Subject: Cutting table for laminated glass

Hello,

We equip glass workshops and want to add a table that makes straight cuts in laminated glass. We expect to sell 30 a year. To compete, each may cost us no more than €110,000.

The glass runs from 2+2 to 12+12 mm, with up to 4.56 mm of interlayer. Cuts are up to 4,700 mm long, and strips 200 to 2,700 mm wide, true to ±1 mm. A tool should pass along a full cut in 4 seconds.

Sheets come from behind, up to 4,700 mm along the cut, 4,000 mm deep and 750 kg. A sheet must lie wholly behind the cut before work starts. One operator then positions it by hand. Finished pieces of up to 450 kg must be stood up to at least 70° within 30 seconds, so that they can be taken away upright.

The racks and loaders around it work at 920 mm. Floors are poor, so the height must adjust by at least 60 mm either way.

The bay is 7.5 m along the cut and 9.5 m deep, with the operator's controls and everything that swings or tilts. The whole may weigh 7.5 t, on a plain workshop floor. Customers' cranes lift 2.5 t, so it has to arrive in sections.

Supply is 400 V with 25 kW, and compressed air at 7 bar. Expect glass splinters, cutting oil and two shifts a day. It must meet the Machinery Directive, with an emergency stop within reach on every side.

Please send us a proposal.

Regards,
Purchasing, workshop equipment

## Design

## What the glass asks for

12+12 glass with its interlayer weighs about 65 kg/m², so it rests on the deck with 0.6 kPa. A score opens only the outer faces. Both plies must then crack, and the interlayer must be softened, stretched and slit. Tools are therefore needed above and below one line, over all 4,700 mm.

The heaviest tilting case is a 450 kg piece, 2,700 high. Its middle lies 1.4 m from the pivot: 450 × 9.81 × 1.4 = 6.2 kN m.

## Where the sheet moves and where it doesn't

| Choice | Taken | Rejected, and why |
|---|---|---|
| Cut line | Fixed bridge, moving sheet | Travelling bridge: the tools below would need an open slot wherever it stops |
| Moving 750 kg by hand | Air cushion through felt | Castors: at 3 % rolling drag, 220 N for one person |
| Beside the feed deck | 48 ball castors on a light frame | More air planks and ducts: dearer, where no positioning is done |
| Width stops | Two rows, 1,040 apart | One row: 2,930 of travel for 170 to 3,100, against 1,890 |
| Standing pieces up | Four arms through the deck | Tilting the 550 kg deck adds 550 × 9.81 × 1.6 = 8.6 kN m |
| Tool feed | Air cylinders | Servo screws: dearer, and scoring needs a set force, not a position |

The front deck has 17 hollow planks. Six slots between them pass the stops and four gaps pass the arms. Twelve planks behind the line make a feed deck 4,538 deep. All but one, a folded edge plank, also carry the air. At 100 high they sag 0.3 mm over 2.7 m when 750 kg is spread over all 17.

## Scoring both faces on one line

Each beam is a 250 × 120 × 12 tube with two size 20 rails on pads ground after welding. The breaking wheel pushes up on the bridge with 1,180 N (bore 50 at 6 bar). Even with hinged ends, the 5,450 span gives only 0.3 mm.

A 750 W servo with a 5:1 gearbox drives each carriage. One pulley turn is 200 mm, so 3,000 rpm gives 2 m/s. The motor's 2.4 N m becomes about 360 N at the belt, enough for 10 m/s² on an estimated 35 kg.

The lower wheel ends 2 above the felt and the upper 3, so they can't meet. The lower tools sit on plates that adjust 2 mm each way. Drawn back, the lowest upper tool is 40 above the felt; the thickest glass is 28.6.

## Cracking without tearing the sheet off its pads

Two suction strips hold the sheet, their middles 184 apart, and a steel bar with an acetal edge rises between them. The strips lift 1 above the felt, and the bar ends 2 above them.

At 30 MPa, 4+4 glass needs 2 × 4 × 30 × 4² / (6 × 184) = 3.5 N/mm. The two rows of chambers in each strip, on both strips together, have 95 mm² per mm of cut over a plank, which at 0.8 bar of vacuum holds about 7.6 N/mm. Four cylinders of 100 bore could push with 18.8 kN, so a regulator limits them by cut length. Their end caps stop the bar. Collars would put that force into the guide plates.

## Parting the film

Five 3 kW lamps lie along the line, with 50 mm between their tubes, and end up to 33 mm short of a full sheet's edges; whether the film softens there is to be tested. They swing 10° to get under it and back, clear of the bar. Lamps and levers weigh about 12 kg, at most 80 mm out: 9 N m, against the actuator's 20.

Four cylinders of 80 bore draw the rear strip back up to 10 mm with 11.3 kN. The blade runs 3 behind the score, in the opened gap.

## Measuring, feeding and tilting

- **Stops:** a braked 750 W servo with a 10:1 gearbox gives 700 N through two belts. The estimated 50 kg carriage needs 100 N for 2 m/s². Cross pins keep the pulleys from slipping.
- **Feed belts:** beds lift six belts to the sheet. At a friction of 0.2, 750 kg drags with 1.5 kN; the drive's 80 N m gives 1.7 kN. That margin is thin, so the drag must be measured with a full sheet before release, and the gearbox ratio raised if it is higher.
- **Arms:** two self-locking jacks share one 3 kW motor. At an estimated 23 % efficiency they pull with 58 kN, on a lever of 0.2 m when level: 11.6 kN m for 6.2 of glass plus the arms. The pivot lies under the table's edge, so all of the piece rises off the deck. If two of the 80 × 60 × 5 arms carry all the glass, they see about 103 MPa.

## Making thirty a year

Stock sections, laser blanks and drilling jigs need no costly tooling. The plank earns an extrusion die, at about 100 m a table, and so does the grooved bar under the feed belts, at 25 m.

| Pieces | Material | Process |
|---|---|---|
| Base and bridge beams, posts, legs, ducts, arms | S235 tube | Sawn, drilled, welded, painted |
| End plates, flanges, brackets | S235 plate | Laser, drilled, welded |
| Planks, suction beams, stops' cross beam | Aluminium 6063 | Extruded, sawn, drilled |
| Plank caps, edge plank | Aluminium 5052 | Laser, bent where needed |
| Tool slides | Aluminium 6061 | Milled |
| Carriage plates, fingers | Aluminium 6061 | Laser, then drilled |
| Breaking edge, stops, wheel | Acetal | Sawn, milled or turned |
| Cabinet shell, console face, most covers | DC01 sheet | Laser, bent, powder-coated |
| Deck covers | Felt | Laser |
| Trims | Maple | Sawn, varnished |
| Guards | Polycarbonate | Routed, bent hot |

We buy rails, cylinders, servos, jacks, bearings, valves, lamps, fan and vacuum pump.

## Lines that move and lines that stay

Three cable chains feed the two heads and the stops. The table's fixed cables lie in a channel along the bed. Each head carries its own valves, so few hoses cross the chains. Lower head, bar and lamp share one space, so switches interlock them.

## Building it and reaching it later

1. Weld the bed; fit the lower head, bar, lamp and suction strips from above.
2. Set the bar's height at its four couplers.
3. Bolt on the end plates, bridge and upper head.
4. Bolt on the feed and table frames; add fan, stops and arms.
5. Lay the planks, glue the felt and fit the trims.
6. Add the ball frame, cabinet, console and guards; connect.

The guards come off by star knobs. Splinter covers over the pads' guide bushes are screwed on.

## Check against the brief

- **Cut length 4,700:** met for the tools' reach; the film between and beyond the lamps is to be tested. A sheet against the side stops ends at x = 4,952; the blade, the worst-placed tool, slits the film of 2+2 glass up to 4,952.8, so under 1 mm is left.
- **2+2 to 12+12:** to be tested, and missed on paper for 12+12. Up to 4+4 the hold suffices on paper, but the push barely does over a full cut: 18.8 kN less 0.8 for the bar's own weight gives 3.8 N/mm against 3.5, so 4+4 must be tried at full length, with larger cylinders if it fails. 12+12 would need 31 N/mm to crack at once, against the 7.6 held, so thick glass relies on the crack running from one end. Over a full cut the bar can't start it with those 3.8 N/mm. Before release for glass thicker than 4+4, that end needs a clamp over both strips and a stronger push from below, tried on 12+12.
- **Strips 200 to 2,700:** met, 170 to 3,100.
- **±1 mm:** to be tested.
- **Pass in 4 s:** met if the last 140 mm, which are run slowly, are taken at 0.2 m/s or more: 2.6 + 0.7 = 3.3 s.
- **Sheet depth 4,000:** met, 4,538. Along the cut, a 4,700 sheet overhangs the last castors by 0.56 m; how far thin glass droops there is to be tested.
- **750 kg moved by one person:** to be tested. The fan's 3 kPa exceeds the 0.6 kPa needed, but leakage decides.
- **450 kg to 70° in 30 s:** met, 80° in about 22 s (262 mm at 11.8 mm/s).
- **Height 920 ±60:** met, ±80.
- **Bay 7.5 × 9.5 m:** met, 6.80 m with the cabinet door open and 8.33 m with the arms up.
- **7.5 t:** met by estimate, 6.6 t with the feed deck, on 28 feet.
- **Sections under 2.5 t:** met by estimate; the bed is heaviest at 1.6 t.
- **25 kW:** met, as long as the controller keeps the jacks off while the lamps burn. Lamps 15, fan 3, servos 3 and the rest 0.8 make 21.8 kW, or 24 drawn even if the motors are only 75 % efficient; the jacks' 3 come later.
- **7 bar air:** met; the cylinders are sized for 6.
- **Splinters, oil, two shifts:** to be tested.
- **Machinery Directive:** missed so far. Five stop buttons act on two channels, but 2.49 m between the two guards is open to the tools, and so is the gap over the felt, 50 high under the guards and 90 from behind. These openings need guards or light curtains before release, and the guards need screws in place of star knobs.
- **Emergency stop on every side:** missed. The feed deck's rear edge is 3.7 m from the nearest button and needs one of its own before release.
- **€110,000:** not costed; the parts list must be priced before we can offer the table. Stock sections, air-driven tools, the castor frame and one motor for both jacks serve it.

One more point is open: the rear strip's beam runs 570 past its last slider and gives more there. How much it gives under the breaking load must be worked out before release. The longest cuts may need the last coupler set higher, or a further slider near the beam's end. The model doesn't have any of these changes yet: it still lacks the end clamp and stronger push, the guards or light curtains for the openings and the rear stop button, keeps star knobs on the guards and has neither a higher last coupler nor a further slider.

design.py (build123d, millimetres) builds the pieces and their assembly, and ends with product, the parts list, where each made piece names the folder of its shop programs. Its other words: bodies: what moves as one, the first standing still; joins: how the copies of a body hold; joints: a tree, each at 0 in the pose drawn; loops: pins that close a linkage; couples: gears, screws, belts and cables; cables: drawn only; order: each copy with the way it comes from, and how far; show: about six seconds of the product at work; beside: lies by the product; bends: pressed aside as the other moves; carries: the load of its use; yearly: how many are made in a year; spec: the ratings, loads, sizes and flows of such a product; drives: what moves each axis; tools: tool points with their payload. Part 1 of 7:

FILE: design.py
"""Fixed-bridge cutting table for laminated glass, 4,700 mm cut.

x runs along the bridge from the console edge of the table, y = 0 is the cut line, z = 0 the floor.
"""

import math
from collections import defaultdict
from functools import cache
from typing import NamedTuple

from build123d import *


UP, DOWN, LEFT, RIGHT, FRONT, BACK = (0, 0, 1), (0, 0, -1), (-1, 0, 0), (1, 0, 0), (0, -1, 0), (0, 1, 0)
HERE = Location()

# ---------------------------------------------------------------- standard screws
PITCH = {3: 0.5, 4: 0.7, 5: 0.8, 6: 1, 8: 1.25, 10: 1.5, 12: 1.75, 16: 2, 20: 2.5, 22: 1.5, 24: 3, 30: 1.5}
CLEAR = {3: 3.4, 4: 4.5, 5: 5.5, 6: 6.6, 8: 9, 10: 11, 12: 13.5, 16: 17.5}
CAP_HEAD = {3: 5.5, 4: 7, 5: 8.5, 6: 10, 8: 13, 10: 16}
HEX_KEY = {3: 2.5, 4: 3, 5: 4, 6: 5, 8: 6, 10: 8}
SPANNER_PIN, TOMMY_HOLE = (3, 5), 6  # for the tools that tighten pins and rods
HEX_HEAD = {8: (13, 5.3), 10: (16, 6.4), 12: (18, 7.5), 16: (24, 10)}  # across flats, height
HEX_NUT = {5: (8, 4.7), 20: (30, 18), 24: (36, 21.5)}
BUTTON_HEAD = {4: (7.6, 2.2), 5: (9.5, 2.75), 6: (10.5, 3.3), 8: (14, 4.4)}
CLINCH_NUT = {4: (5.4, 7.9), 5: (6.4, 8.7)}  # shank, body
WASHER_M8 = (16, 8.4, 1.6)  # ISO 7089
SUNK_HEAD = 2.24  # times the thread, ISO 10642
STANDARD = {"Cap screw": "ISO4762", "Bolt": "ISO4017", "Button screw": "ISO7380", "Sunk screw": "ISO10642", "Set screw": "ISO4026"}


def facing(point, way):
    """The place at a point whose z axis looks along way."""
    return Location(Plane(point, z_dir=way))


class Screws(NamedTuple):
    """One pattern of like screws; each spot is the face under a head, with the shank along its -z."""

    kind: str
    d: int
    length: int
    spots: list

    def only(self, *numbers):
        return self._replace(spots=[self.spots[k] for k in numbers])

    def at(self, *places):
        return self._replace(spots=[place * spot for place in places for spot in self.spots])


def screws(kind, d, length, way, points):
    return Screws(kind, d, length, [facing(p, way) for p in points])


def both(size, middle=0):
    return (middle - size / 2, middle + size / 2)


def grid(xs, ys, zs):
    return [(x, y, z) for x in xs for y in ys for z in zs]


def oblong(us, vs):
    return [(us[0], vs[0]), (us[1], vs[0]), (us[1], vs[1]), (us[0], vs[1])]


def along_x(xs, y=0, z=0):
    return [Pos(x, y, z) for x in xs]


# ---------------------------------------------------------------- deck
FELT_Z = 920  # working height
FELT_T = 4
DECK_TOP = FELT_Z - FELT_T
PLANK_PITCH, PLANK_H, PLANK_WALL = 265, 100, 4  # two-chamber extrusion
PLANK_PLAY = 1  # on each side of a plank, for the extrusion's tolerance
PLANK_W = PLANK_PITCH - 2 * PLANK_PLAY
DECK_Z = DECK_TOP - PLANK_H
DECK_FRONT, DECK_REAR = -3308, -150
CAP_T, LIP_T = 6, 3
SLOT_W, ARM_GAP = 32, 66
TRIM_W, TRIM_H = 22, 45
SIDE_TRIM_W = TRIM_W + PLANK_PLAY
TRIM_Z = FELT_Z - 1 - TRIM_H
TRIM_SCREW_Z = TRIM_Z + TRIM_H // 2
DECK_PLAN = "PsPsPsPaPsPPaPsPPPaPsPPaPPP"  # plank, stop slot, arm gap, from the console side
REAR_PLAN = "PbPbPbPPbPPPbPPPbP"  # plank, belt slot
BELT_SLOT = 44
PLAN_WIDTH = {"P": PLANK_PITCH, "s": SLOT_W, "a": ARM_GAP, "b": BELT_SLOT}


def middles(plan, letter):
    """Where the members of one kind lie across a deck."""
    return [TRIM_W + sum(PLAN_WIDTH[c] for c in plan[:k]) + PLAN_WIDTH[letter] / 2 for k, c in enumerate(plan) if c == letter]


PLANK_X, SLOT_X, ARM_X = (middles(DECK_PLAN, c) for c in "Psa")
REAR_PLANK_X, FEED_BELT_X = (middles(REAR_PLAN, c) for c in "Pb")
TABLE_W = PLANK_X[-1] + PLANK_PITCH / 2 + TRIM_W
REAR_W = REAR_PLANK_X[-1] + PLANK_PITCH / 2 + TRIM_W
STRIP_X = [SIDE_TRIM_W, *(x + SLOT_W / 2 + PLANK_PLAY for x in SLOT_X)]
REAR_STRIP_X = [SIDE_TRIM_W, *(x + BELT_SLOT / 2 + PLANK_PLAY for x in FEED_BELT_X)]
TRIM_ENDS = list(zip([0, *(x + ARM_GAP / 2 for x in ARM_X)], [*(x - ARM_GAP / 2 for x in ARM_X), TABLE_W]))
OUTLET_X, OUTLET_PITCH, OUTLET_D, FELT_HOLE = (-66, 66), 94, 2.5, 12
OUTLET_Y = [-3280 + OUTLET_PITCH * k for k in range(34)]
REAR_FROM, REAR_TO = 320, 4600  # the feed table takes a sheet's whole depth
REAR_LIPS = (178, 80)  # they reach over the feed shaft to the suction bar, and over the idler shaft
REAR_ENDS = (REAR_FROM - REAR_LIPS[0], REAR_TO + REAR_LIPS[1])
REAR_RAIL_PITCH = 1825
REAR_RAIL_Y = [955 + REAR_RAIL_PITCH * k for k in range(3)]  # rails, legs and ties
REAR_OUTLET_Y = range(418, REAR_TO - 50, 141)
EDGE_T, EDGE_R, EDGE_FLANGE = 5, 8, 45  # the feed table's edge plank is a folded channel without air
INLET_Y, INLET_D, REAR_INLET_Y, REAR_INLET_D = -240, 60, 355, 40  # air from the ducts
ACCESS_D = 13  # for the key, under the felt; the tape that seals them and the sealant round the inlets are left out
SIDE_STOP_X, SIDE_STOP_Y = 230, (-215, -303, -475, -796, -1378)
ROLLER_D, ROLLER_H, STOP_PIN_D, STOP_HEAD_D, STOP_HEAD_H = 44, 18, 16, 30, 5
PUSHER_Y, PUSHER_STROKE = (920, 1930, 3220, 3870), 40  # the feed table's rollers run out into line with the others, and square the sheet
PUSHERS = [Pos(SIDE_STOP_X - PUSHER_STROKE, y, 0) for y in PUSHER_Y]
PUSHER_SLOT, PUSHER_SLOT_X = (105, 55), 22
PUSHER_X, PUSHER_W, PUSHER_Z, PUSHER_CARRIAGE = (-60, 85), 90, (871, DECK_TOP - EDGE_T), (40, 44)
PUSHER_SCREWS = screws("Sunk screw", 5, 20, UP, grid((-48, 70), (-37, 37), [DECK_TOP]))
SHEET_SENSOR, SHEET_SENSOR_D = (445, 865), 30  # it tells when a sheet comes in
RIVET_NUT = (11, 16, 1.5)  # body, length, flange
SWITCH_BARS = [(-1565, 865), (-2355, 685), (-3140, 685)]  # front end, length; the operator's hip works the air cushion with them
PLANK_SCREWS = screws("Cap screw", 6, 12, UP, [(30, -325, DECK_Z + PLANK_WALL), (-30, -3085, DECK_Z + PLANK_WALL)])
REAR_PLANK_SCREWS = screws("Cap screw", 6, 12, UP, grid([20], [368], [DECK_Z + PLANK_WALL]) + grid([-20], [y - 45 for y in REAR_RAIL_Y], [DECK_Z + PLANK_WALL]))
EDGE_SCREW_Y = {-104: (368, *(y - 45 for y in REAR_RAIL_Y)), 104: (368, *(y + 45 for y in REAR_RAIL_Y[:-1]), REAR_RAIL_Y[-1] - 45)}
EDGE_SCREWS = screws("Cap screw", 6, 12, UP, [(x, y, DECK_Z + EDGE_T) for x, ys in EDGE_SCREW_Y.items() for y in ys])
CAP_SCREW = screws("Sunk screw", 4, 30, FRONT, [(OUTLET_X[1], DECK_FRONT - TRIM_W, TRIM_SCREW_Z)])
SIDE_TRIM_Y, REAR_TRIM_Y = (-3220, -2410, -1620, -930, -250), range(430, REAR_TO, 820)
LEFT_TRIM_SCREWS = screws("Sunk screw", 4, 30, LEFT, grid([0], SIDE_TRIM_Y, [TRIM_SCREW_Z]))
RIGHT_TRIM_SCREWS = screws("Sunk screw", 4, 30, RIGHT, grid([TABLE_W], SIDE_TRIM_Y, [TRIM_SCREW_Z]))
REAR_LEFT_TRIM_SCREWS = screws("Sunk screw", 4, 30, LEFT, grid([0], REAR_TRIM_Y, [TRIM_SCREW_Z]))
REAR_RIGHT_TRIM_SCREWS = screws("Sunk screw", 4, 30, RIGHT, grid([REAR_W], REAR_TRIM_Y, [TRIM_SCREW_Z]))
SWITCH_BAR_INSET = 120
SWITCH_BAR_SCREWS = screws("Wood screw", 5, 28, LEFT, [(-8, y + s, TRIM_SCREW_Z) for y, long in SWITCH_BARS for s in (SWITCH_BAR_INSET, long - SWITCH_BAR_INSET)])

# ---------------------------------------------------------------- bridge
END_T = 25
LEFT_X, RIGHT_X = -320, 5170  # inner faces of the end plates
END_FRONT, END_REAR, END_FOOT, BRIDGE_TOP = -455, 365, 130, 1465
LEFT_OUTLINE = [(END_FRONT, END_FOOT), (END_REAR, END_FOOT), (END_REAR, BRIDGE_TOP), (-135, BRIDGE_TOP), (-235, 1210), (-235, 1002), (END_FRONT, 1002)]
WINDOW = [(-200, 880), (89, 880), (89, 1270), (20, 1330), (-100, 1330), (-235, 1150), (-235, 915)]
CABLE_PORTS, CABLE_PORT_D = [(270, 900), (190, 430), (-100, 410), (20, 410)], 80
FLANGE_T = 20
SPAN = (LEFT_X + FLANGE_T, RIGHT_X - FLANGE_T)
BEAM = (120, 250, 12)  # sections are (width, height, wall)
UPPER, LOWER = Pos(0, 90, 1135), Pos(0, 120, 645)  # middle of each beam's front face
UPPER_Y, UPPER_Z, LOWER_Y, LOWER_Z = UPPER.position.Y, UPPER.position.Z, LOWER.position.Y, LOWER.position.Z
BEAM_TOP = UPPER_Z + BEAM[1] / 2
BEAM_BOLT_YZ, BEAM_DOWEL_YZ, DOWEL_D, DOWEL_L = [(y, z) for y in (38, 82) for z in (-75, 75)], [(60, -30), (60, 30)], 12, 40
BASE, BASE_Z, BASE_Y = (200, 200, 10), 250, (-260, 240)
BASE_BOLT_YZ = [(y, z) for y in (-50, 50) for z in (-50, 50)]
BASE_TOP = BASE_Z + BASE[1] / 2
STATIONS = [150 + 1570 * k for k in range(4)]  # posts, legs and runners
BASE_FEET = (STATIONS[0], 2500, STATIONS[-1])
FOOT_BLOCK = (76, 76, 80)  # each end plate stands on a foot of its own at the front, and so does each beam of the ball frame
FOOT_BLOCK_RELIEF = (26, 30)  # above the thread
FOOT_BLOCKS = [Pos(x, END_FRONT + FOOT_BLOCK[1] / 2, END_FOOT) for x in (LEFT_X + FOOT_BLOCK[0] / 2, RIGHT_X - FOOT_BLOCK[0] / 2)]
DUCT, DUCT_X = (200, 150, 6), (10, 5050)
DUCT_Z = DECK_Z - DUCT[1] / 2
DUCT_FRONT, DUCT_BACK, DUCT_UNDER = BASE_Y[0] - DUCT[0] / 2, BASE_Y[0] + DUCT[0] / 2, DECK_Z - DUCT[1]
REAR_TUBE, REAR_DUCT_Y, REAR_DUCT_X = (150, 100, 6), 315, (TRIM_W, 4970)
REAR_TUBE_Z, REAR_UNDER = DECK_Z - REAR_TUBE[1] / 2, DECK_Z - REAR_TUBE[1]
FRONT_POST, REAR_POST, REAR_POST_Y = (200, 200, 10), (200, 100, 8), 290
LID_T = 6
FAN_X, SPIGOT, SMALL_SPIGOT, SPIGOT_L, REAR_SPIGOT_X = 4100, (114.3, 3.6), (70, 2.9), 60, (2700, 2850)
REAR_BAR, REAR_BAR_Y = (80, 80, 5), 325
FRONT_BAR, FRONT_BAR_Y = (40, 80, 5), -27
BAR_Z, BAR_END_T = BRIDGE_TOP - 40, 12
BAR_SPAN = (LEFT_X + BAR_END_T, RIGHT_X - BAR_END_T)
LEDGE, LEDGE_CORNER = (70, 50, 5), (-117, 1402)
REAR_BAR_YZ, FRONT_BAR_YZ = [(309, BAR_Z), (341, BAR_Z)], [(FRONT_BAR_Y, BAR_Z + 12), (-80, 1374)]
TROUGH_T, TROUGH_Z, TROUGH_X = 3, 1150, (-290, 5140)
TROUGH_LINE = [(UPPER_Y + BEAM[0], TROUGH_Z), (END_REAR + TROUGH_T, TROUGH_Z), (END_REAR + TROUGH_T, BAR_Z)]
TIE_T, TIE_X = 6, (2425, 2790)
TIE_LINE = [(END_REAR, 1210), (END_REAR, BEAM_TOP + TIE_T), (104, BEAM_TOP + TIE_T)]
TIE_SCREWS = screws("Button screw", 8, 16, UP, [(2442 + 55 * k, (178, 122)[k % 2], BEAM_TOP + TIE_T) for k in range(7)])
TIE_BACK_SCREWS = screws("Button screw", 6, 12, BACK, grid((2480, 2735), [END_REAR + TROUGH_T], [1228]))
PLUG_X, PLUG_D = (-275, 5120), 21
TROUGH_PORTS, TROUGH_SLOT, TROUGH_SLOT_AT = [(-150, 325), (5090, 275)], (140, 20), (4720, 340)
CAM_STRIP, CAM_STRIP_AT = (255, 16, 6), Pos(4720, 124, BEAM_TOP)
CAM_STRIP_SCREWS = screws("Sunk screw", 4, 16, UP, grid(both(200), [0], [CAM_STRIP[2]]))
BLANK, BLANK_AT, SPARE_PORT_D = (80, 50, 4), Location(Plane((LEFT_X, 62, 1415), x_dir=BACK, z_dir=RIGHT)), 28  # it closes a spare cable port
BLANK_SCREWS = screws("Button screw", 4, 10, UP, grid(both(60), [0], [BLANK[2]]))
BLANKING_SCREWS = screws("Button screw", 4, 10, LEFT, grid([RIGHT_X], both(76, 210), [1390]))
LASER_Y, LASER, LASER_DIP = 30, (16, 45), 20  # its barrel lies over the cut line and looks down along it
GUARD_T, GUARD_R, GUARD_L, GUARD_LIFT = 4, 32, 1500, 3
GUARD_X = (LEFT_X + 2, RIGHT_X - 2 - GUARD_L)
GUARD_TOP = BRIDGE_TOP + GUARD_LIFT + GUARD_T
GUARD_BACK, GUARD_LIP = END_REAR + 17, 80  # the lip hooks behind the rear bar and balances the guard when its knobs are out
GUARD_LINE = [(GUARD_BACK, GUARD_TOP - GUARD_LIP), (GUARD_BACK, GUARD_TOP), (-115, GUARD_TOP), (-228, 1212), (-228, 1040), (-262, 972)]
GUARD_KNOBS = screws("Star knob", 5, 14, UP, [(GUARD_L / 2 + s * x, y, GUARD_TOP) for x, y in ((530, 335), (640, FRONT_BAR_Y)) for s in (-1, 1)])
GUARD_SLOPE = Plane((0, *GUARD_LINE[3]), x_dir=RIGHT, z_dir=(0, GUARD_LINE[3][1] - GUARD_TOP, GUARD_LINE[2][0] - GUARD_LINE[3][0]))
NAME_OUTLINE = [(570, 14), (1178, 14), (1178, 168), (700, 168)]
COVER_T = 2
OUTSIDE_X = RIGHT_X + END_T
HOOD_OUTLINE = [(OUTSIDE_X, -317), (5320, -317), (5420, -217), (5420, 8), (5320, 108), (OUTSIDE_X, 108)]
HOOD_LINE, HOOD_Z = [(OUTSIDE_X + COVER_T, -342), (OUTSIDE_X + COVER_T, -317), *HOOD_OUTLINE[1:5], (OUTSIDE_X + COVER_T, 108), (OUTSIDE_X + COVER_T, 133)], (800, 1418)
HOOD_SCREWS = screws("Button screw", 6, 12, RIGHT, grid([OUTSIDE_X + COVER_T], (-331, 122), (850, 1370)))
PARK_X, PARK_LINE = (SPAN[0] + 2, -2), [(-130, 900), (-235, 900), (-290, 835), (-290, BASE_TOP + COVER_T), (-318, BASE_TOP + COVER_T)]
PARK_SCREWS = screws("Button screw", 6, 12, UP, grid((-260, -60), [-307], [BASE_TOP + COVER_T]))


def end_bolts(d, length, yz, *places):
    """Bolts through the left and the right end plate, into the flanges at these places."""
    return [screws("Bolt", d, length, way, [(x, y, z) for y, z in yz]).at(*places) for x, way in ((LEFT_X - END_T, LEFT), (OUTSIDE_X, RIGHT))]


BASE_PLACES = [Pos(0, y, BASE_Z) for y in BASE_Y]
BED_BOLTS = [a._replace(spots=a.spots + b.spots) for a, b in zip(end_bolts(16, 45, BASE_BOLT_YZ, *BASE_PLACES), end_bolts(16, 45, BEAM_BOLT_YZ, LOWER))]
UPPER_BOLTS = end_bolts(16, 45, BEAM_BOLT_YZ, UPPER)
REAR_BAR_BOLTS, FRONT_BAR_BOLTS = end_bolts(10, 40, REAR_BAR_YZ, HERE), end_bolts(10, 40, FRONT_BAR_YZ, HERE)

# ---------------------------------------------------------------- carriages, in the coordinates of their beam
TRAVEL = 4900
RAIL_20 = (20, 17.5, 14.6, 9)  # width, height, waist, height of the screws' seat
BLOCK_20 = (77.5, 50.5, 44, 30, 4.6)  # length, steel length, width, height, gap
RAIL_15, BLOCK_15, LONG_BLOCK_15 = (15, 10, 12.6, 5.5), (42.1, 26.7, 32, 16, 4), (58.8, 43.4, 32, 16, 4)  # MGN15, C and H
RAIL_X, RAIL_L, RAIL_Z, RAIL_PAD = -135, 5280, (-85, 85), (12, 40)  # the pads are ground flat and tapped after welding
RAIL_SCREW_PITCH = 60
RAIL_SCREWS = screws("Cap screw", 5, 20, UP, grid(range(30, RAIL_L, RAIL_SCREW_PITCH), [0], [RAIL_20[3]]))
RAIL_PLACES = [Pos(RAIL_X, -RAIL_PAD[0], z) * Rot(90, 0, 0) for z in RAIL_Z]
BLOCK_X = (70, 320)  # along the rail
BLOCK_SCREWS = screws("Cap screw", 5, 16, UP, grid((-18, 18), (-16, 16), [BLOCK_20[3] + 9.5]))
BLOCK_PLACES = [rail * Pos(x, 0, 0) for rail in RAIL_PLACES for x in BLOCK_X]
CARRIAGE_X, CARRIAGE_T = (-110, 230), 15
CARRIAGE_BACK = -RAIL_PAD[0] - BLOCK_20[3]
CARRIAGE_FACE = CARRIAGE_BACK - CARRIAGE_T
UPPER_PLATE_Z, LOWER_PLATE_Z = (-120, 200), (-145, 140)
PULLEY_TEETH, BELT_PITCH, PULLEY_D, PULLEY_FLANGE, PULLEY_W = 20, 10, 61.8, 66, 37  # AT10
BELT_W, BELT_T, BELT_Y = 32, 2.5, -22
BELT_RATIO = 360 / (PULLEY_TEETH * BELT_PITCH)  # degrees a millimetre
UPPER_DRIVE_X, UPPER_IDLER_X, LOWER_DRIVE_X, LOWER_IDLER_X = 5262, -230, -230, 5090
HOLDER_X = -20
HOLDER_SCREWS = screws("Cap screw", 5, 25, FRONT, grid((HOLDER_X - 25, HOLDER_X + 25), [CARRIAGE_FACE], [42]))
DRIVE_PLATE, DRIVE_PLATE_T, DRIVE_STAND, GEARBOX_PILOT, GEARBOX_SHAFT = 124, 12, 46, 60, 20
DRIVE_SCREWS = screws("Cap screw", 8, 70, FRONT, grid((-50, 50), [-DRIVE_STAND - DRIVE_PLATE_T], (-50, 50)))
GEARBOX_SCREWS = screws("Button screw", 6, 20, BACK, grid((-30, 30), [-DRIVE_STAND], (-30, 30)))
UPPER_DRIVE, LOWER_DRIVE = UPPER * Pos(UPPER_DRIVE_X, 0, 0), LOWER * Pos(LOWER_DRIVE_X, 0, 0)
SENSOR_X, SENSOR_D, LEAD_HOLE = (-90, 4990), 12, 14  # home, and the start of the last 140 mm, which are run slowly
SENSOR_GAP = 2  # set by its thread and lock nut
SENSOR_OUT = -CARRIAGE_BACK - SENSOR_GAP
BUFFER_X = (CARRIAGE_X[0] - 12.5, 200 + TRAVEL + 12.5)
BUFFER_SCREWS = screws("Cap screw", 6, 20, UP, grid([0], (-26, 26), [10]))
UPPER_BUFFERS = [Pos(x, BEAM[0] / 2, BEAM[1] / 2) for x in BUFFER_X]
LOWER_BUFFERS = [Pos(x, BEAM[0] / 2, -BEAM[1] / 2) * Rot(180, 0, 0) for x in BUFFER_X]
SHELF_T, SHELF_Y, SHELF_WING_X, SHELF_WING_Y = 8, (-150, 190), -188, (35, 160)  # the wing carries the end of the valve pack
SHELF_Z = UPPER_PLATE_Z[1] + SHELF_T
SHELF_SCREWS = screws("Cap screw", 6, 20, UP, grid((-80, 60, 200), [CARRIAGE_BACK - CARRIAGE_T / 2], [SHELF_Z]))
RIB_T, RIB_X = 12, (-104, 194)
RIB_SCREWS = screws("Sunk screw", 5, 20, UP, grid([0], (-20, 80), [SHELF_Z]))
HEAD_COVER_T, HEAD_COVER_R, HEAD_COVER_X = 1.5, 2, (-170, CARRIAGE_X[1])
HEAD_COVER_LINE = [(-120, SHELF_Z + HEAD_COVER_T), (-230, SHELF_Z + HEAD_COVER_T), (-280, 65), (-280, -55)]
HEAD_COVER_SCREWS = screws("Button screw", 5, 10, UP, grid((-80, 60, 200), [-135], [SHELF_Z + HEAD_COVER_T]))
TOW_T, TOW_X, TOW_Z = 4, (CARRIAGE_X[0], 200), -150
TOW_LINE = [(CARRIAGE_BACK, -118), (CARRIAGE_BACK, TOW_Z), (115, TOW_Z)]
TOW_SCREWS = screws("Cap screw", 4, 20, FRONT, grid((-15, 85, 155), [CARRIAGE_FACE], [-130]))
BOARD, BOARD_T, BOARD_LIFT, BOARD_AT = (90, 70), 1.6, 10, Pos(110, 15, SHELF_Z)
BOARD_HOLES = [(x, y) for x in (-40, 40) for y in (-30, 30)]
PLUG_PITCH = 3.5
BOARD_PLUGS = {"Supply and bus": ((38, -5.25), 90, 4), "Valves": ((-38, 21), 270, 5), "Regulators": ((-38, -8), 270, 4), "Sensors": ((12, 29), 0, 6)}  # pin 1, turn, pins
BOARD_SCREWS = screws("Cap screw", 3, 20, UP, [(x, y, BOARD_LIFT + BOARD_T) for x, y in BOARD_HOLES])

# Tool slides: origin on the carriage's face at the tool end of the guide, z away from the glass
TOOL_X = {"blade": 54, "breaker": 120, "score": 190}
UPPER_TOOLS = {name: Pos(x, CARRIAGE_FACE, -105) for name, x in TOOL_X.items()}
LOWER_TOOLS = {name: Pos(x, CARRIAGE_FACE, 135) * Rot(0, 180, 0) for name, x in (("stop", TOOL_X["breaker"]), ("score", TOOL_X["score"]))}
UPPER_REACH, LOWER_REACH = -(UPPER_Y + CARRIAGE_FACE), -(LOWER_Y + CARRIAGE_FACE)  # from the carriage's face to the cut line
MINI_L, MINI_BLOCK = 130, Pos(95, 0, 0)
MINI_SCREWS = screws("Cap screw", 3, 12, UP, grid(range(5, MINI_L, 40), [0], [RAIL_15[3]]))
MINI_BLOCK_SCREWS, PULL_BLOCK_SCREWS = (screws("Cap screw", 3, 16, UP, grid(both(apart), both(25), [BLOCK_15[3] + 12.5])) for apart in (25, 20))
TOOL_GUIDE = Location(Plane((0, 0, 0), x_dir=UP, z_dir=FRONT))
SLIDE_W, SLIDE_BACK, SLIDE_FRONT, SLIDE_TOP = 36, -BLOCK_15[3], -42, 122
TOOL_STROKE, BLADE_STROKE, CYLINDER_Z = 40, 50, 132
LIGHT_CYLINDER, HEAVY_CYLINDER = (48, 42, 22, 10, 6), (78, 66, 33, 16, 12)  # bores 25 and 50: width, depth, axis from the plate, rod, stud
REED = (5, 26)  # a cylinder's switch clamps itself in a groove with its own screw: the groove's width, and the switch's length
HOLDER_H, SCORE_WHEEL = 30, (5.6, 1.08, 1.42)  # carbide wheel: diameter, width, bore
OVERTRAVEL = 2  # of the lower wheel past the felt, so that the glass and not the cylinder stops it
UNDERTRAVEL = 3  # the upper wheel ends so far above the felt: 1 clear of the lower, and 1.4 into the thinnest glass
SCORE_SEAT, LOWER_SEAT = -40 + UNDERTRAVEL, -70 - OVERTRAVEL
SETTING_T, SETTING_HOLE, WASHER_M5 = 10, 9, (15, 5.3, 1.2)  # a lower tool is set 2 each way onto the upper wheel's line; washer ISO 7093
SETTING_SCREWS = screws("Cap screw", 5, 25, DOWN, grid((-9, 9), [-29], [LOWER_SEAT - WASHER_M5[2]]))
THRUST_PAD = (14, 15.8, 8)  # behind the line stop's slide, where they take the sheet's push off its guide: diameter, height, floor
THRUST_SCREWS = screws("Cap screw", 4, 20, FRONT, grid((-15, 15), [-THRUST_PAD[2]], [8]))
WHEEL_D, WHEEL_W, WHEEL_Z, FORK_GAP, FORK_CHEEK = 60, 14, -40, 18, 8
BEARING_6000, PLASTIC_PRESS, SHIM_T = (10, 26, 8), 0.08, 0.5
BLADE_T, BLADE_W, BLADE_TIP, BLADE_RISE = 0.6, 18, -70, 30
BLADE_SEAT = -28  # at full stroke the slide stays 3 above 12+12 glass
BLADE_Y = UPPER_REACH + 3  # behind the score, in the gap that the pulling beam opens
BLADE_SCREWS = screws("Button screw", 4, 10, FRONT, grid([0], [BLADE_Y - BLADE_T / 2], (-21, -7)))
PEG_D, PEG_H, PEG_FLOOR = 24, 54, 29  # drawn back, the line stop is 4 below the blade's tip
PEG_SCREW = screws("Cap screw", 8, 40, DOWN, [(0, LOWER_REACH, LOWER_SEAT - PEG_FLOOR - WASHER_M8[2])])

# Cable chains: length of the lying run, width, link height, height in all, link pitch
UPPER_CHAIN, LOWER_CHAIN, TABLE_CHAIN = (2905, 90, 35, 174, 83), (2573, 90, 35, 137, 83), (1000, 50, 20, 82, 50)
CHAIN_RETURN, CHAIN_FOOT = 200, 3
CHAIN_END_L, CHAIN_END_T = 24, 8  # the bracket by which a carriage tows its chain
UPPER_CHAIN_AT, LOWER_CHAIN_AT = Pos(0, 267, TROUGH_Z + TROUGH_T), Pos(0, 190, BASE_TOP)

# ---------------------------------------------------------------- under the cut line
LINE_X = (260, 4960)
PROUD = 1  # lifted, pads and belts stand so far above the felt; lowered, the sheet passes 4 above the pads and 2 above the belts
BREAK_BAR, BREAK_EDGE_H, BREAK_STROKE = (20, 110), 10, 100
BREAK_LIFT = 2  # the cylinders' own end caps stop the edge so far above the lifted pads
BREAK_BAR_Z = FELT_Z + PROUD + BREAK_LIFT - BREAK_STROKE - BREAK_EDGE_H - BREAK_BAR[1]
BREAK_X = (560, 2100, 3120, 4660)
BREAK_EDGE_PITCH, BREAK_EDGE_GAP = 470, 2  # short lengths, with room between them to grow when warm
BREAK_EDGE_PLACES = along_x(range(LINE_X[0] + BREAK_EDGE_PITCH // 2, LINE_X[1], BREAK_EDGE_PITCH), 0, BREAK_BAR_Z + BREAK_BAR[1])
BREAK_EDGE_SCREWS = screws("Sunk screw", 5, 20, UP, grid((-180, 0, 180), [0], [BREAK_EDGE_H - 1]))
SEAT_Z, SEAT_T = 300, 20
CABLE_TRAY, CABLE_TRAY_X, CABLE_TRAY_AT = (90, 45, 3), (0, 5060), Pos(0, -113, SEAT_Z)  # a channel
LIFT_CYLINDER, PULL_CYLINDER = (113.5, 167, 25), (95.5, 64, 20)  # ISO 21287: square, length, rod
LIFT_SCREWS = screws("Cap screw", 10, 35, DOWN, grid((-44.5, 44.5), (-44.5, 44.5), [-SEAT_T]))
ROD_OUT = 10
LIFT_TOP, COUPLER = LIFT_CYLINDER[1] + ROD_OUT, (32, 50)  # the coupler floats 1 each way between piston and push rod
COUPLER_NUT, COUPLER_SET, COUPLER_FLATS = (18, 6), 2, 27  # each coupler sets the edge's lift 2 each way, and its nut locks it; ISO 4035 M12
PUSH_ROD_D, PUSH_ROD_Z, PUSH_STUDS, STUD_L = 19.95, SEAT_Z + LIFT_TOP + COUPLER[1], (12, 10), 16
GUIDE_T, GUIDE_W, GUIDE_BUSH = 15, 100, (20, 23)
GUIDE_BACK, HOUSING_W, HOUSING_HOLE = 18, 40, 11  # a bush's housing finds its place on the push rod before it is bolted tight
HOUSING_BOLTS = screws("Bolt", 8, 30, DOWN, grid((-34, 34), [-2], [-2 * GUIDE_T - WASHER_M8[2]]))
UCP204, UCP205, UCP210 = (20, 33.3, 127, 38, 95, 14, 13), (25, 36.5, 140, 38, 105, 15, 13), (50, 57.2, 206, 60, 159, 21, 20)  # bore, height, length, width, bolts apart, foot, hole
LAMP_Y, LAMP_Z, LAMP_SWING, LAMP_DRIVE_X = -80, DUCT_UNDER + UCP204[1], 10, 400
LAMP_BOLTS = screws("Bolt", 10, 30, UP, grid([0], (-UCP204[4] / 2, UCP204[4] / 2), [UCP204[5]]))
LAMP_L, LAMP_X = 930, [LINE_X[0] + 470 + 940 * k for k in range(5)]
LAMP_LEAD_X = 26 - LAMP_L / 2
LEVER_X = (-250, 250)  # two levers carry each reflector
REFLECTOR_L = 936  # one to each lamp, with room between them to grow when hot
REFLECTOR, REFLECTOR_Y, REFLECTOR_Z, LEVER_T = (30, 25, 3), -35, 888, 15
LEVER_OUTLINE = [(-102, 678), (-58, 678), (-40, 760), (-38, 850), (-22, 868), (-22, REFLECTOR_Z), (-53, REFLECTOR_Z), (-57, 790), (-102, 725)]
LEVER_SCREW = screws("Button screw", 4, 10, UP, grid([0], both(10, REFLECTOR_Y), [REFLECTOR_Z + REFLECTOR[2]]))
LAMP_LEVER_X, SMALL_GROMMET_D = [x + s for x in LAMP_X for s in LEVER_X], 11
LAMP_SCREWS = screws("Cap screw", 3, 8, UP, grid((8 - LAMP_L / 2, LAMP_L / 2 - 8), [0], [5]))
SUCTION_BEAM, SUCTION_Y, SUCTION_X = (60, 30), 92, (18, 4987)  # a flat bar; the pad bar rises on its guide pillars
SHORT_CYLINDER, SHORT_STROKE = (44, 38, 22), 5  # they lift the pads and the feed belts
SHORT_BORE, SHORT_ROD, SHORT_HEAD = 25, 12, (4, 10)
SHORT_TOP = SHORT_CYLINDER[2] + 3
SHORT_SCREWS = screws("Cap screw", 4, 12, DOWN, grid((-17, 17), [0], [-5]))
PAD_LIFT_SCREWS = screws("Sunk screw", 4, 40, DOWN, grid((-17, 17), [0], [-SUCTION_BEAM[1]]))
PAD_BAR, PAD_LIFT_X, SUCTION_CAP_T = (70, 40, 8), range(420, SUCTION_X[1], 880), 8
LIFT_STOP_X, LIFT_STOP_HOLE = [x + 40 for x in PAD_LIFT_X], 12.5  # shoulder screws end the lift, and hold the pad bar down against the breaking bar
LIFT_STOP, LIFT_STOP_HEAD = (10, SHORT_TOP + SUCTION_BEAM[1] + SHORT_STROKE), (16, 7, 5)  # ISO 7379: shoulder; the head's diameter, height and key
LIFT_STOP_STUD = (8, 13)
PAD_BAR_Z = DECK_Z + SUCTION_BEAM[1] + SHORT_TOP + PAD_BAR[1] / 2
PAD_BAR_TOP = PAD_BAR_Z + PAD_BAR[1] / 2
MAT_T = FELT_Z + PROUD - SHORT_STROKE - PAD_BAR_TOP
CHAMBER, CHAMBER_Y = (224, 28), (-17, 17)  # two rows of windows in the mat; the inner row alone holds a strip of 92
RESTRICTOR = 0.35  # an uncovered chamber leaks 0.07 m3/h, so that a small pane is still held
ORIFICES = screws("Orifice screw", 6, PAD_BAR[2], UP, grid(PLANK_X, (-7, 7), [PAD_BAR[1] / 2]))
PILLAR, PILLAR_FOOT, PILLAR_SEAT, PILLAR_HOLE = (25, 64), (50, 8), 38, 10  # the pillars take the pull; each finds its place in its bush before it is screwed tight
PILLAR_BUSH = 28
NARROW_COVER_X, WIDE_COVER_X = [*SLOT_X, sum(PLANK_X[-3:-1]) / 2], ARM_X
PILLAR_X = sorted(NARROW_COVER_X + WIDE_COVER_X)
PILLAR_SCREWS = screws("Cap screw", 8, 60, UP, grid(PILLAR_X, [0], [SUCTION_BEAM[1] + PILLAR_SEAT + WASHER_M8[2]]))
BUSH_COVER_W, BUSH_COVER_T = 62, MAT_T - 1  # they keep splinters out of the bushes
BUSH_COVER_SCREWS = screws("Sunk screw", 4, 16, UP, grid([0], (-22, 22), [BUSH_COVER_T]))
BRACKET, BRACKET_L, BRACKET_X = (100, 100, 10), 120, (200, 1100, 1950, 2900, 3800, 4560)
BRACKET_SCREW = screws("Cap screw", 6, 30, DOWN, grid((-40, 40), both(24, -SUCTION_Y), [DECK_Z - BRACKET[2]]))
PULL_X, PULL_STROKE, PULL_Z, PULL_T = (770, 1950, 3050, 4300), 10, 834, 15
PULL_SEAT_Z = LOWER_Z + BEAM[1] / 2 + PULL_T
PULL_BACK = SUCTION_Y + SUCTION_BEAM[0] / 2 + PULL_STROKE + ROD_OUT + PULL_CYLINDER[1]
PULL_AT = Pos(0, PULL_BACK, PULL_Z) * Rot(90, 0, 0)
PULL_SCREWS = screws("Cap screw", 8, 70, UP, grid((-36, 36), (-36, 36), [PULL_CYLINDER[1] - 8]))
PULL_SIDES = along_x((-90, 90))  # a rail with two blocks on each side of a cylinder takes the pull's moment
PULL_GUIDE = Pos(0, 235, PULL_SEAT_Z) * Rot(0, 0, -90)
PULL_BLOCKS = [PULL_GUIDE * place for place in along_x((35, 95))]
SLIDER_SCREWS = screws("Sunk screw", 6, 30, DOWN, grid((-13, 13), both(36, SUCTION_Y), [DECK_Z - PULL_T]))

# ---------------------------------------------------------------- table frame and measuring carriage
FRAME, RUNNER = (100, 100, 8), (100, 100, 10)
FOOT_PLATE_T, LEG_Z, FOOT_THREAD = 25, 150, 24
RUNNER_Z, RUNNER_TOP = 606, 656
JOINT_T, TIE_L, CROSS_L = 15, 1270, 1470
FRAME_REAR = DUCT_FRONT - JOINT_T
LEG_Y = [FRAME_REAR - TIE_L - 50 - (TIE_L + 100) * k for k in range(2)]
FRAME_FRONT = LEG_Y[1] - 50
JOINT_BOLTS = screws("Bolt", 10, 25, FRONT, grid((-72, 72), [-JOINT_T], (-25, 25)))
FRONT_BEAM = (60, 160, 6)
PLATFORM_T, PLATFORM_Y, PLATFORM_X = 8, (-1300, -600), (3400, 4760)
PLATFORM_Z = BASE_Z + 50 + PLATFORM_T
NEAR_Y, STOP_PITCH, NARROWEST, WIDEST, STOP_STROKE = -355, 1040, 170, 3100, 40
FAR_Y = NEAR_Y - STOP_PITCH
MEASURE_STATIONS = (STATIONS[0], STATIONS[2])
MEASURE_RAIL_Y, MEASURE_RAIL_L, MEASURE_PAD, MEASURE_BLOCKS = -920, 2120, 40, (250, 370)
MEASURE_RAIL = Pos(0, MEASURE_RAIL_Y, RUNNER_TOP + MEASURE_PAD) * Rot(0, 0, -90)
BUFFER_LUG, RAIL_END_GAP = (40, 20, 100), 2  # at each rail's near end: width, thickness, height
MEASURE_RAIL_SCREWS = screws("Cap screw", 5, 20, UP, grid(range(40, MEASURE_RAIL_L, RAIL_SCREW_PITCH), [0], [RAIL_20[3]]))
SHOE_Z, SHOE_T, SHOE_X, SHOE_Y = RUNNER_TOP + MEASURE_PAD + BLOCK_20[3], 20, (-50, 116), (-1330, -1130)
BUFFER_LUGS = along_x(MEASURE_STATIONS, MEASURE_RAIL_Y + RAIL_END_GAP, RUNNER_TOP)
NEAR_BUFFER = facing((0, 0, SHOE_Z + 13 - RUNNER_TOP), FRONT)  # it meets the shoe, above the runner block
SHOE_NOTCH = (56, -1226)  # passes the idler pulley at the widest cut
CROSS_BEAM, CROSS_BEAM_Y, CROSS_BEAM_X = (100, 60, 5), -1280, (90, 3620)
CROSS_BEAM_Z = SHOE_Z + SHOE_T
CROSS_BEAM_TOP = CROSS_BEAM_Z + CROSS_BEAM[1]
CROSS_BEAM_SCREWS = screws("Cap screw", 8, 25, UP, grid((-36, 38), (CROSS_BEAM_Y - 28, CROSS_BEAM_Y + 28), [CROSS_BEAM_Z + CROSS_BEAM[2]]))
MEASURE_BELT_X, MEASURE_SHAFT_Y, MEASURE_IDLER_Y, MEASURE_SHAFT_Z = 84, -820, -2990, RUNNER_TOP + UCP205[1]
MEASURE_BOLTS = screws("Bolt", 10, 25, UP, grid([0], (-UCP205[4] / 2, UCP205[4] / 2), [UCP205[5]]))
CLAMP_Y, LUG_T, CROSS_PIN, HUB_PIN_X = -1180, 12, (6, 50), -58
CLAMP_SCREWS = screws("Cap screw", 5, 30, UP, grid((-22, 22), (-28, 28), [SHOE_T]))
FINGER_T, FINGER_Z = 20, (820, 906)
STOP_BODY, STOP_NOSE, STOP_TOP_L = (26, 44, 75), 12, 40
NEAR_STOP, FAR_STOP = (Pos(0, y - STOP_NOSE - STOP_BODY[1] / 2, FINGER_Z[0]) for y in (NEAR_Y, FAR_Y))
FINGER_Y = (FAR_Y - STOP_NOSE, NEAR_Y - STOP_NOSE - STOP_BODY[1])
STOP_BOLT_Z, STOP_PLATE_Z, VALVE_L, SLOT_GUIDE_L = (30, 44), 84, 66, 16
FINGER_WEB, FINGER_WINDOW, HOSE_NOTCH, HOSE_WAY, STRIP_T = 47, 200, (25, 14), (20, 6), 10
NEAR_SCREWS, FAR_SCREWS = (screws("Cap screw", 5, 55, (0, s, 0), grid([0], [s * (STOP_BODY[1] / 2 + FINGER_WEB)], STOP_BOLT_Z)) for s in (-1, 1))  # they end short of the bore
VALVE_SCREWS = screws("Tie screw", 5, 90, FRONT, grid([0], [-STOP_BODY[1] / 2 - VALVE_L - SLOT_GUIDE_L], STOP_BOLT_Z))
STOP_SCREWS = screws("Cap screw", 4, 12, UP, grid((-6, 6), [6], [STOP_PLATE_Z + 6]))
FINGER_SCREWS = screws("Cap screw", 8, 25, DOWN, grid([0], (CROSS_BEAM_Y - 30, CROSS_BEAM_Y + 30), [CROSS_BEAM_TOP - CROSS_BEAM[2]]))
STRIP_RECESS = 3
STRIP_SCREWS = screws("Button screw", 4, 16, UP, grid([0], (-1320, -480), [FINGER_Z[1] + STRIP_T - STRIP_RECESS]))
TABLE_CHAIN_AT = Pos(STATIONS[1], -1100, RUNNER_TOP) * Rot(0, 0, -90)

# ---------------------------------------------------------------- tilting arms
ARM, ARM_TIP, ARM_NOSE, ARM_FACE_T, ARM_CAP_T, TILT = (80, 60, 5), -1500, DECK_FRONT - TRIM_W, 23, 3, 80
ARM_TOP = DECK_Z + ARM[0]
ARM_FRONT, NOSE_T = ARM_NOSE + 64, 8
NOSE_Y = ARM_FRONT - NOSE_T
FOOT_W, FOOT_T, FOOT_PLAY, FOOT_STROKE, FOOT_PAD = 44, 12, 0.3, 40, (5, 42)  # raised, a foot's padded face stands 39 above the arm
FOOT_REST, FOOT_GUIDE_T = (6, 20), 10  # the glass presses the foot forward in its guide, and its heel back on the rest
FOOT_Y, FOOT_Z = (NOSE_Y - FOOT_REST[0] - FOOT_T, NOSE_Y - FOOT_REST[0]), (DECK_Z - FOOT_STROKE + 4, FELT_Z - 2)
FOOT_CYLINDER, FOOT_ROD_Y = (35.5, 103, 10), ARM_NOSE + 19  # ISO 21287 with an end lock
FOOT_CYLINDER_AT = Pos(0, FOOT_ROD_Y, ARM_TOP - FOOT_GUIDE_T - FOOT_CYLINDER[1])
FOOT_CYLINDER_SCREWS = screws("Cap screw", 5, 20, UP, grid(both(22), both(22), [FOOT_CYLINDER[1] + FOOT_GUIDE_T]))
FOOT_SCREW = screws("Sunk screw", 6, 20, UP, [(0, FOOT_ROD_Y, FOOT_Z[1])])
ARM_SCREWS = screws("Sunk screw", 5, 30, UP, grid([0], range(-3180, ARM_TIP, 535), [ARM_TOP + ARM_FACE_T - 2]))
TORQUE_TUBE, TORQUE_X, TORQUE_END_T = (160, 160, 8), (1150, 4216), 25
TORQUE_AT = (50, 40)  # the tube's middle, behind and above the pivot
TORQUE_Y, TORQUE_Z = (both(size, middle) for size, middle in zip(TORQUE_TUBE, TORQUE_AT))
SADDLE_T, SADDLE_X = 12, (-19, 19)  # two plates under each arm grip the tube's top and back
ARM_SEAT, GUSSET_T, GUSSET_X = (70, 220, 30), 12, (-25, 25)  # each bearing's bracket
PIVOT_Y, PIVOT_Z = ARM_NOSE, 640  # under the table's very edge, so that every part of a sheet rises off the deck
PIVOT = Pos(0, PIVOT_Y, PIVOT_Z)
STUB_L, ARM_BEARING_X = 125, (1085, 4281)
ARM_BEARINGS = [Pos(x, PIVOT_Y + UCP210[1], PIVOT_Z) * Rot(90, 0, 0) for x in ARM_BEARING_X]
ARM_BOLTS = screws("Bolt", 16, 45, UP, grid([0], (-UCP210[4] / 2, UCP210[4] / 2), [UCP210[5]]))
CRANK_R, CRANK_ANGLE, CHEEK_T, CHEEK_GAP, JACK_PIN_D = 220, -115, 15, 46, 25  # cranks and jacks
CRANK_PIN = (CRANK_R * math.cos(math.radians(CRANK_ANGLE)), CRANK_R * math.sin(math.radians(CRANK_ANGLE)))
JACK_X, ANCHOR_Y, ANCHOR_Z = (1400, 3966), -2450, 380
JACK_WAY = Vector(0, PIVOT_Y + CRANK_PIN[0] - ANCHOR_Y, PIVOT_Z + CRANK_PIN[1] - ANCHOR_Z)
JACK_ANCHORS = [Vector(x, ANCHOR_Y, ANCHOR_Z) for x in JACK_X]
JACK_PLACES = [Location(Plane(anchor, x_dir=RIGHT, z_dir=JACK_WAY)) for anchor in JACK_ANCHORS]
WORM_Z, LINK_X, LINK_FLANGE = 120, 100, (80, 10)  # one motor turns both jacks' worms through a shaft
LINK_TUBE, LINK_NECK = (70, 2), (40, 50)  # the tube is stiff enough not to whirl; the necks leave room for the flanges' screws
LINK_L = JACK_X[1] - JACK_X[0] - 2 * LINK_X
LINK_SCREWS = [screws("Cap screw", 6, 20, (s, 0, 0), grid([s * (LINK_X + LINK_FLANGE[1])], both(44), both(44, WORM_Z))) for s in (1, -1)]

# ---------------------------------------------------------------- rear deck's belts and ball frame
FEED_Y, FEED_PULLEY, FEED_BELT, FEED_SHAFT_D = (REAR_FROM - 40, REAR_TO + 40), (94, 40), (36, 2), 20
FEED_GUIDE, FEED_GROOVE = (6, 4), (6.5, 4.5)  # a K6 guide under each belt runs in a groove of the pulleys
BED_TOP, BED_GAP = FELT_Z + PROUD - SHORT_STROKE - FEED_BELT[1], 2  # lowered, a bed leaves its belt free
FEED_RUN = BED_TOP + BED_GAP  # underside of a belt's top run
FEED_Z = FEED_RUN - FEED_PULLEY[0] / 2
BELT_BED, BELT_BED_Y = (40, 30), (REAR_FROM + 20, REAR_TO - 20)  # a bed under each top run lifts it to the sheet
BELT_LEDGE, BELT_LEDGE_L, BELT_LIFT_Y = (30, 40, 5), 80, range(560, REAR_TO, 950)  # short angles, screwed to the plank's side
BELT_LEDGE_X, BELT_LEDGE_Z = -BELT_SLOT / 2 - PLANK_PLAY, BED_TOP - BELT_BED[1] - SHORT_TOP
DRAG_PIN, DRAG_PIN_Y, DRAG_PIN_Z = (10, 70), 2300, 836  # it takes the belt's drag off the cylinders' rods

LEDGE_SCREWS = screws("Cap screw", 5, 12, RIGHT, grid([BELT_LEDGE_X + BELT_LEDGE[2]], both(60), [BELT_LEDGE_Z - 18]))
LEDGE_PLACES = [Pos(0, y, 0) for y in (*BELT_LIFT_Y, DRAG_PIN_Y)]
BELT_LIFTS = [Pos(0, y, BELT_LEDGE_Z) * Rot(0, 0, 90) for y in BELT_LIFT_Y]
FEED_BEARING_X, FEED_MOTOR_X = [x + 55 for x in FEED_BELT_X], 3520  # a bearing beside each pulley
FEED_SCREWS = screws("Cap screw", 6, 20, UP, [(-22, -20, 12), (22, 20, 12)])
FEED_MOTOR_SCREWS = screws("Cap screw", 6, 20, UP, grid([0], (-23, 23), [12]))
FEED_SET = screws("Set screw", 8, 20, UP, [(11, 0, FEED_SHAFT_D / 2 + 20)])
FEED_SPOT, FEED_PIN_X = 3, -10  # on the driven shaft the set screws sit so deep in spot holes, and a cross pin holds the motor's hub
FEED_TIE = (80, 80, 4)
FEED_FRAME_Y = BASE_Y[1] + BASE[0] / 2  # here it is bolted to the bed
BALL_TUBE, BALL_PITCH, BALL_TUBE_Y, BALL_TOP = (100, 40, 3), 278, (400, REAR_ENDS[1]), 856
BALL_X = [3560 + BALL_PITCH * k for k in range(4)]
BALL_Y, BALL_D, BALL_TRAIL = range(650, REAR_TO, 345), 46, 30
BALL_TURNS = (250, 45, 240, 260, 35, 145, 320, 300, 170)
BALL_BAR, RUNG, RUNG_TOP = (60, BALL_TUBE[0], 3), (20, 25), BALL_TOP - 2 * BALL_TUBE[2]  # a rung is a flat bar, welded below the tube's round corner
RUNG_Y = [y + s for y in REAR_RAIL_Y for s in (-205, 90)][:-1]
BALL_UNDER, BALL_MIDDLE = BALL_TOP - BALL_TUBE[0], sum(BALL_X) / len(BALL_X)
PEDESTAL_T, PEDESTAL_SIDE = 8, [(BASE_Z + FEED_TIE[1] / 2, 370), (490, 295), (BALL_UNDER - 20, 437)]  # height and half width at its foot, waist and top
BALL_BEAM_X, BALL_FOOT_X = (STATIONS[2] + FRAME[0] / 2 + JOINT_T, BALL_MIDDLE + PEDESTAL_SIDE[0][1]), 4250
STUD_WAY = (32, 30)  # at the lowest setting a foot's stud rises through the beam into a notch of the pedestal: width, height
FEED_JOINTS = [place * Rot(0, 0, 180) for place in along_x(STATIONS[:3], FEED_FRAME_Y, BASE_Z)]
BALL_JOINTS = [Pos(BALL_BEAM_X[0] - JOINT_T, y, BASE_Z) * Rot(0, 0, 90) * Rot(0, 90, 0) for y in REAR_RAIL_Y]

# ---------------------------------------------------------------- cabinet and console
CABINET_X, CABINET_Z = (LEFT_X - END_T - 200, LEFT_X - END_T), (160, 1000)
CABINET_LINE = [(CABINET_X[0], END_FRONT + 30), (CABINET_X[0], END_FRONT), (CABINET_X[1], END_FRONT), (CABINET_X[1], END_FRONT + 55)]
CABINET_SIDES = (HERE, Pos(0, END_FRONT + END_REAR, sum(CABINET_Z)) * Rot(180, 0, 0))
CABINET_SCREWS = screws("Button screw", 6, 12, LEFT, grid([CABINET_X[1] - COVER_T], [END_FRONT + 43], (220, 580, 940)))
DOOR_SEAL = (12, 4)  # width, and thickness when shut
DOOR_X, DOOR_Z = CABINET_X[0] - DOOR_SEAL[1], (CABINET_Z[0] - 4, CABINET_Z[1] + 4)
KNUCKLE_D, LEAF_T, LEAF_H = 12, 3, 40
DOOR_HINGES = [Pos(DOOR_X - COVER_T - KNUCKLE_D / 2, END_REAR + KNUCKLE_D / 2, z) for z in (260, 820)]
FRAME_LEAF_SCREWS = screws("Button screw", 5, 8, BACK, grid([38], [LEAF_T - KNUCKLE_D / 2], (10, 30)))
DOOR_LEAF_SCREWS = screws("Button screw", 5, 8, LEFT, grid([KNUCKLE_D / 2 - LEAF_T], [-26], (50, 70)))
EARTH_STUD = (5, 12)  # the ring lugs under the earth nuts and bolt are left out
SIDE_EARTH, DOOR_EARTH = facing((-450, END_FRONT, sum(CABINET_Z) / 2), BACK), facing((DOOR_X - COVER_T, 280, 460), RIGHT)
EARTH_BOLT = screws("Bolt", 8, 16, LEFT, [(CABINET_X[1], -250, 400)])
PANEL_T, PANEL_STAND, PANEL_Y, PANEL_Z, BREAKER_PANEL_Z = 4, 25, (-390, 230), (480, 980), (200, 375)
PANEL_X = CABINET_X[1] - PANEL_STAND - PANEL_T
PANEL_SCREWS, BREAKER_PANEL_SCREWS = (screws("Cap screw", 8, 40, LEFT, grid([PANEL_X], (PANEL_Y[0] + 15, PANEL_Y[1] - 15), (zs[0] + 15, zs[1] - 15))) for zs in (PANEL_Z, BREAKER_PANEL_Z))
CONSOLE = Pos(-475, -300, 0) * Rot(0, 0, -21)
CONSOLE_X, CONSOLE_BACK, CONSOLE_Z, CONSOLE_BACK_T = (-305, 280), 90, (1060, 1350), 4  # the button desk
CONSOLE_LINE = [(CONSOLE_BACK, CONSOLE_Z[1]), (10, CONSOLE_Z[1]), (-65, 1165), (-65, CONSOLE_Z[0]), (CONSOLE_BACK, CONSOLE_Z[0])]
CONSOLE_BACK_LINE = [(55, CONSOLE_Z[0] + COVER_T), (CONSOLE_BACK, CONSOLE_Z[0] + COVER_T), (CONSOLE_BACK, CONSOLE_Z[1] - COVER_T), (55, CONSOLE_Z[1] - COVER_T)]
CONSOLE_SCREWS = [screws("Button screw", 4, 8, way, grid((-260, -60, 140), [67], [z])) for way, z in zip((DOWN, UP), CONSOLE_Z)]
TRAY_T = 3
TRAY_X, TRAY_LINE = (-352, 280), [(-215, CONSOLE_Z[0] + 18), (-215, CONSOLE_Z[0] - TRAY_T), (50, CONSOLE_Z[0] - TRAY_T)]
TRAY_SCREWS = screws("Button screw", 5, 10, DOWN, grid((-260, -40, 180), [-48], [CONSOLE_Z[0] - TRAY_T]))
TRAY_RIB_T, TRAY_RIB_X = 6, (TRAY_X[0], 125, TRAY_X[1] - 6)  # at both sides, and between keyboard and mouse
TRAY_RIB = [(-209, CONSOLE_Z[0]), (-68, CONSOLE_Z[0]), (-68, CONSOLE_Z[0] + 26), (-209, CONSOLE_Z[0] + 18)]
BUTTON_PANEL = Plane((0, *CONSOLE_LINE[2]), x_dir=RIGHT, z_dir=(0, CONSOLE_LINE[2][1] - CONSOLE_LINE[1][1], CONSOLE_LINE[1][0] - CONSOLE_LINE[2][0])).location
BUTTON_HOLE = 22.3
BUTTONS = {
    "White button": [(-275, 105), (-275, 55), (-235, 55), (-195, 55), (-35, 105), (-35, 55), (185, 105), (185, 55)],
    "Black button": [(-235, 105), (-130, 80), (-90, 80), (60, 105), (60, 55)],
    "Green button": [(-195, 105), (5, 80)],
    "Red button": [(125, 100)],
    "Blue button": [(245, 100)],
}
SCREEN_PLATE_Y, SCREEN_PLATE_TOP = (38, 42), 1700  # it stands on the desk, and carries the screen before it
SCREEN, SCREEN_RIM, SCREEN_TILT, SCREEN_MIDDLE = (470, 296, 10), 10, 4, (-66, 1516)
SCREEN_AT = Pos(SCREEN_MIDDLE[0], -4, SCREEN_MIDDLE[1]) * Rot(90 - SCREEN_TILT, 0, 0)
SCREEN_SCREWS = screws("Button screw", 4, 10, BACK, grid(both(100, SCREEN_MIDDLE[0]), [SCREEN_PLATE_Y[1]], both(100, SCREEN_MIDDLE[1])))  # VESA 100
POST_X, POST_TOP = (186, 256), 1680  # a cover behind the plate, round the stop button's and the tower's contacts
POST_OUTLINE = oblong(POST_X, (SCREEN_PLATE_Y[1], CONSOLE_BACK))
POST_SEAT = SCREEN_PLATE_Y[1] + COVER_T
POST_LINE = [(POST_X[1] + 22, POST_SEAT), (POST_X[1], POST_SEAT), (POST_X[1], CONSOLE_BACK), (POST_X[0], CONSOLE_BACK), (POST_X[0], POST_SEAT), (POST_X[0] - 22, POST_SEAT)]
POST_SCREWS = screws("Button screw", 4, 6, BACK, grid(both(96, sum(POST_X) / 2), [POST_SEAT], (1390, 1640)))
STOP_BUTTON_AT, TOWER_AT = Pos(sum(POST_X) / 2, SCREEN_PLATE_Y[0], 1560) * Rot(90, 0, 0), Pos(sum(POST_X) / 2, 67, POST_TOP)
DESK_PORTS = [Pos(SCREEN_MIDDLE[0], 26, CONSOLE_Z[1]), Pos(sum(POST_X) / 2, 68, CONSOLE_Z[1])]  # for the screen's and the post's leads
PENDANT_Z, PENDANT_AT, PENDANT_SWING = 1240, CONSOLE * Pos(0, 160, 0), (-65, 5)
PENDANT_HEAD, PENDANT_HEAD_Z, PENDANT_BOSS, PENDANT_BORE = 120, (1304, 1410), (72, 22), 36
PENDANT_ELBOW, PENDANT_SPIGOT, PENDANT_COLLAR, PENDANT_COLLAR_Z = 104, 70, 84, (1350, 1366)
PENDANT_WALL_SCREWS = screws("Cap screw", 8, 40, RIGHT, grid([LEFT_X], (-155, -105), (1220, 1340)))
PENDANT_SCREWS = screws("Button screw", 8, 16, FRONT, grid((-45, 45), [CONSOLE_BACK - CONSOLE_BACK_T], both(80, PENDANT_Z)))
PENDANT_PORT, PENDANT_PORT_D = facing((LEFT_X - END_T, 4, 1432), LEFT), 18


def on_panel(y, z):
    return Location(Plane((PANEL_X, y, z), x_dir=FRONT, z_dir=LEFT))


def on_door(y, z):
    return Location(Plane((DOOR_X, y, z), x_dir=BACK, z_dir=RIGHT))


# Bought units that two screws hold by their lugs: case (width, height, depth), ways, places
LUG_H, LUG_REACH = 4, 8
STOP_BOXES = [  # emergency stops at both front corners, on the right end plate and on the rear deck's leg
    *(((x, FRAME_FRONT, DECK_Z - FRONT_BEAM[1] / 2), RIGHT, FRONT) for x in (700, 4600)),
    ((OUTSIDE_X, 260, 930), BACK, RIGHT),
    ((STATIONS[0] - FRAME[0] / 2, REAR_RAIL_Y[0], 600), FRONT, LEFT),
]
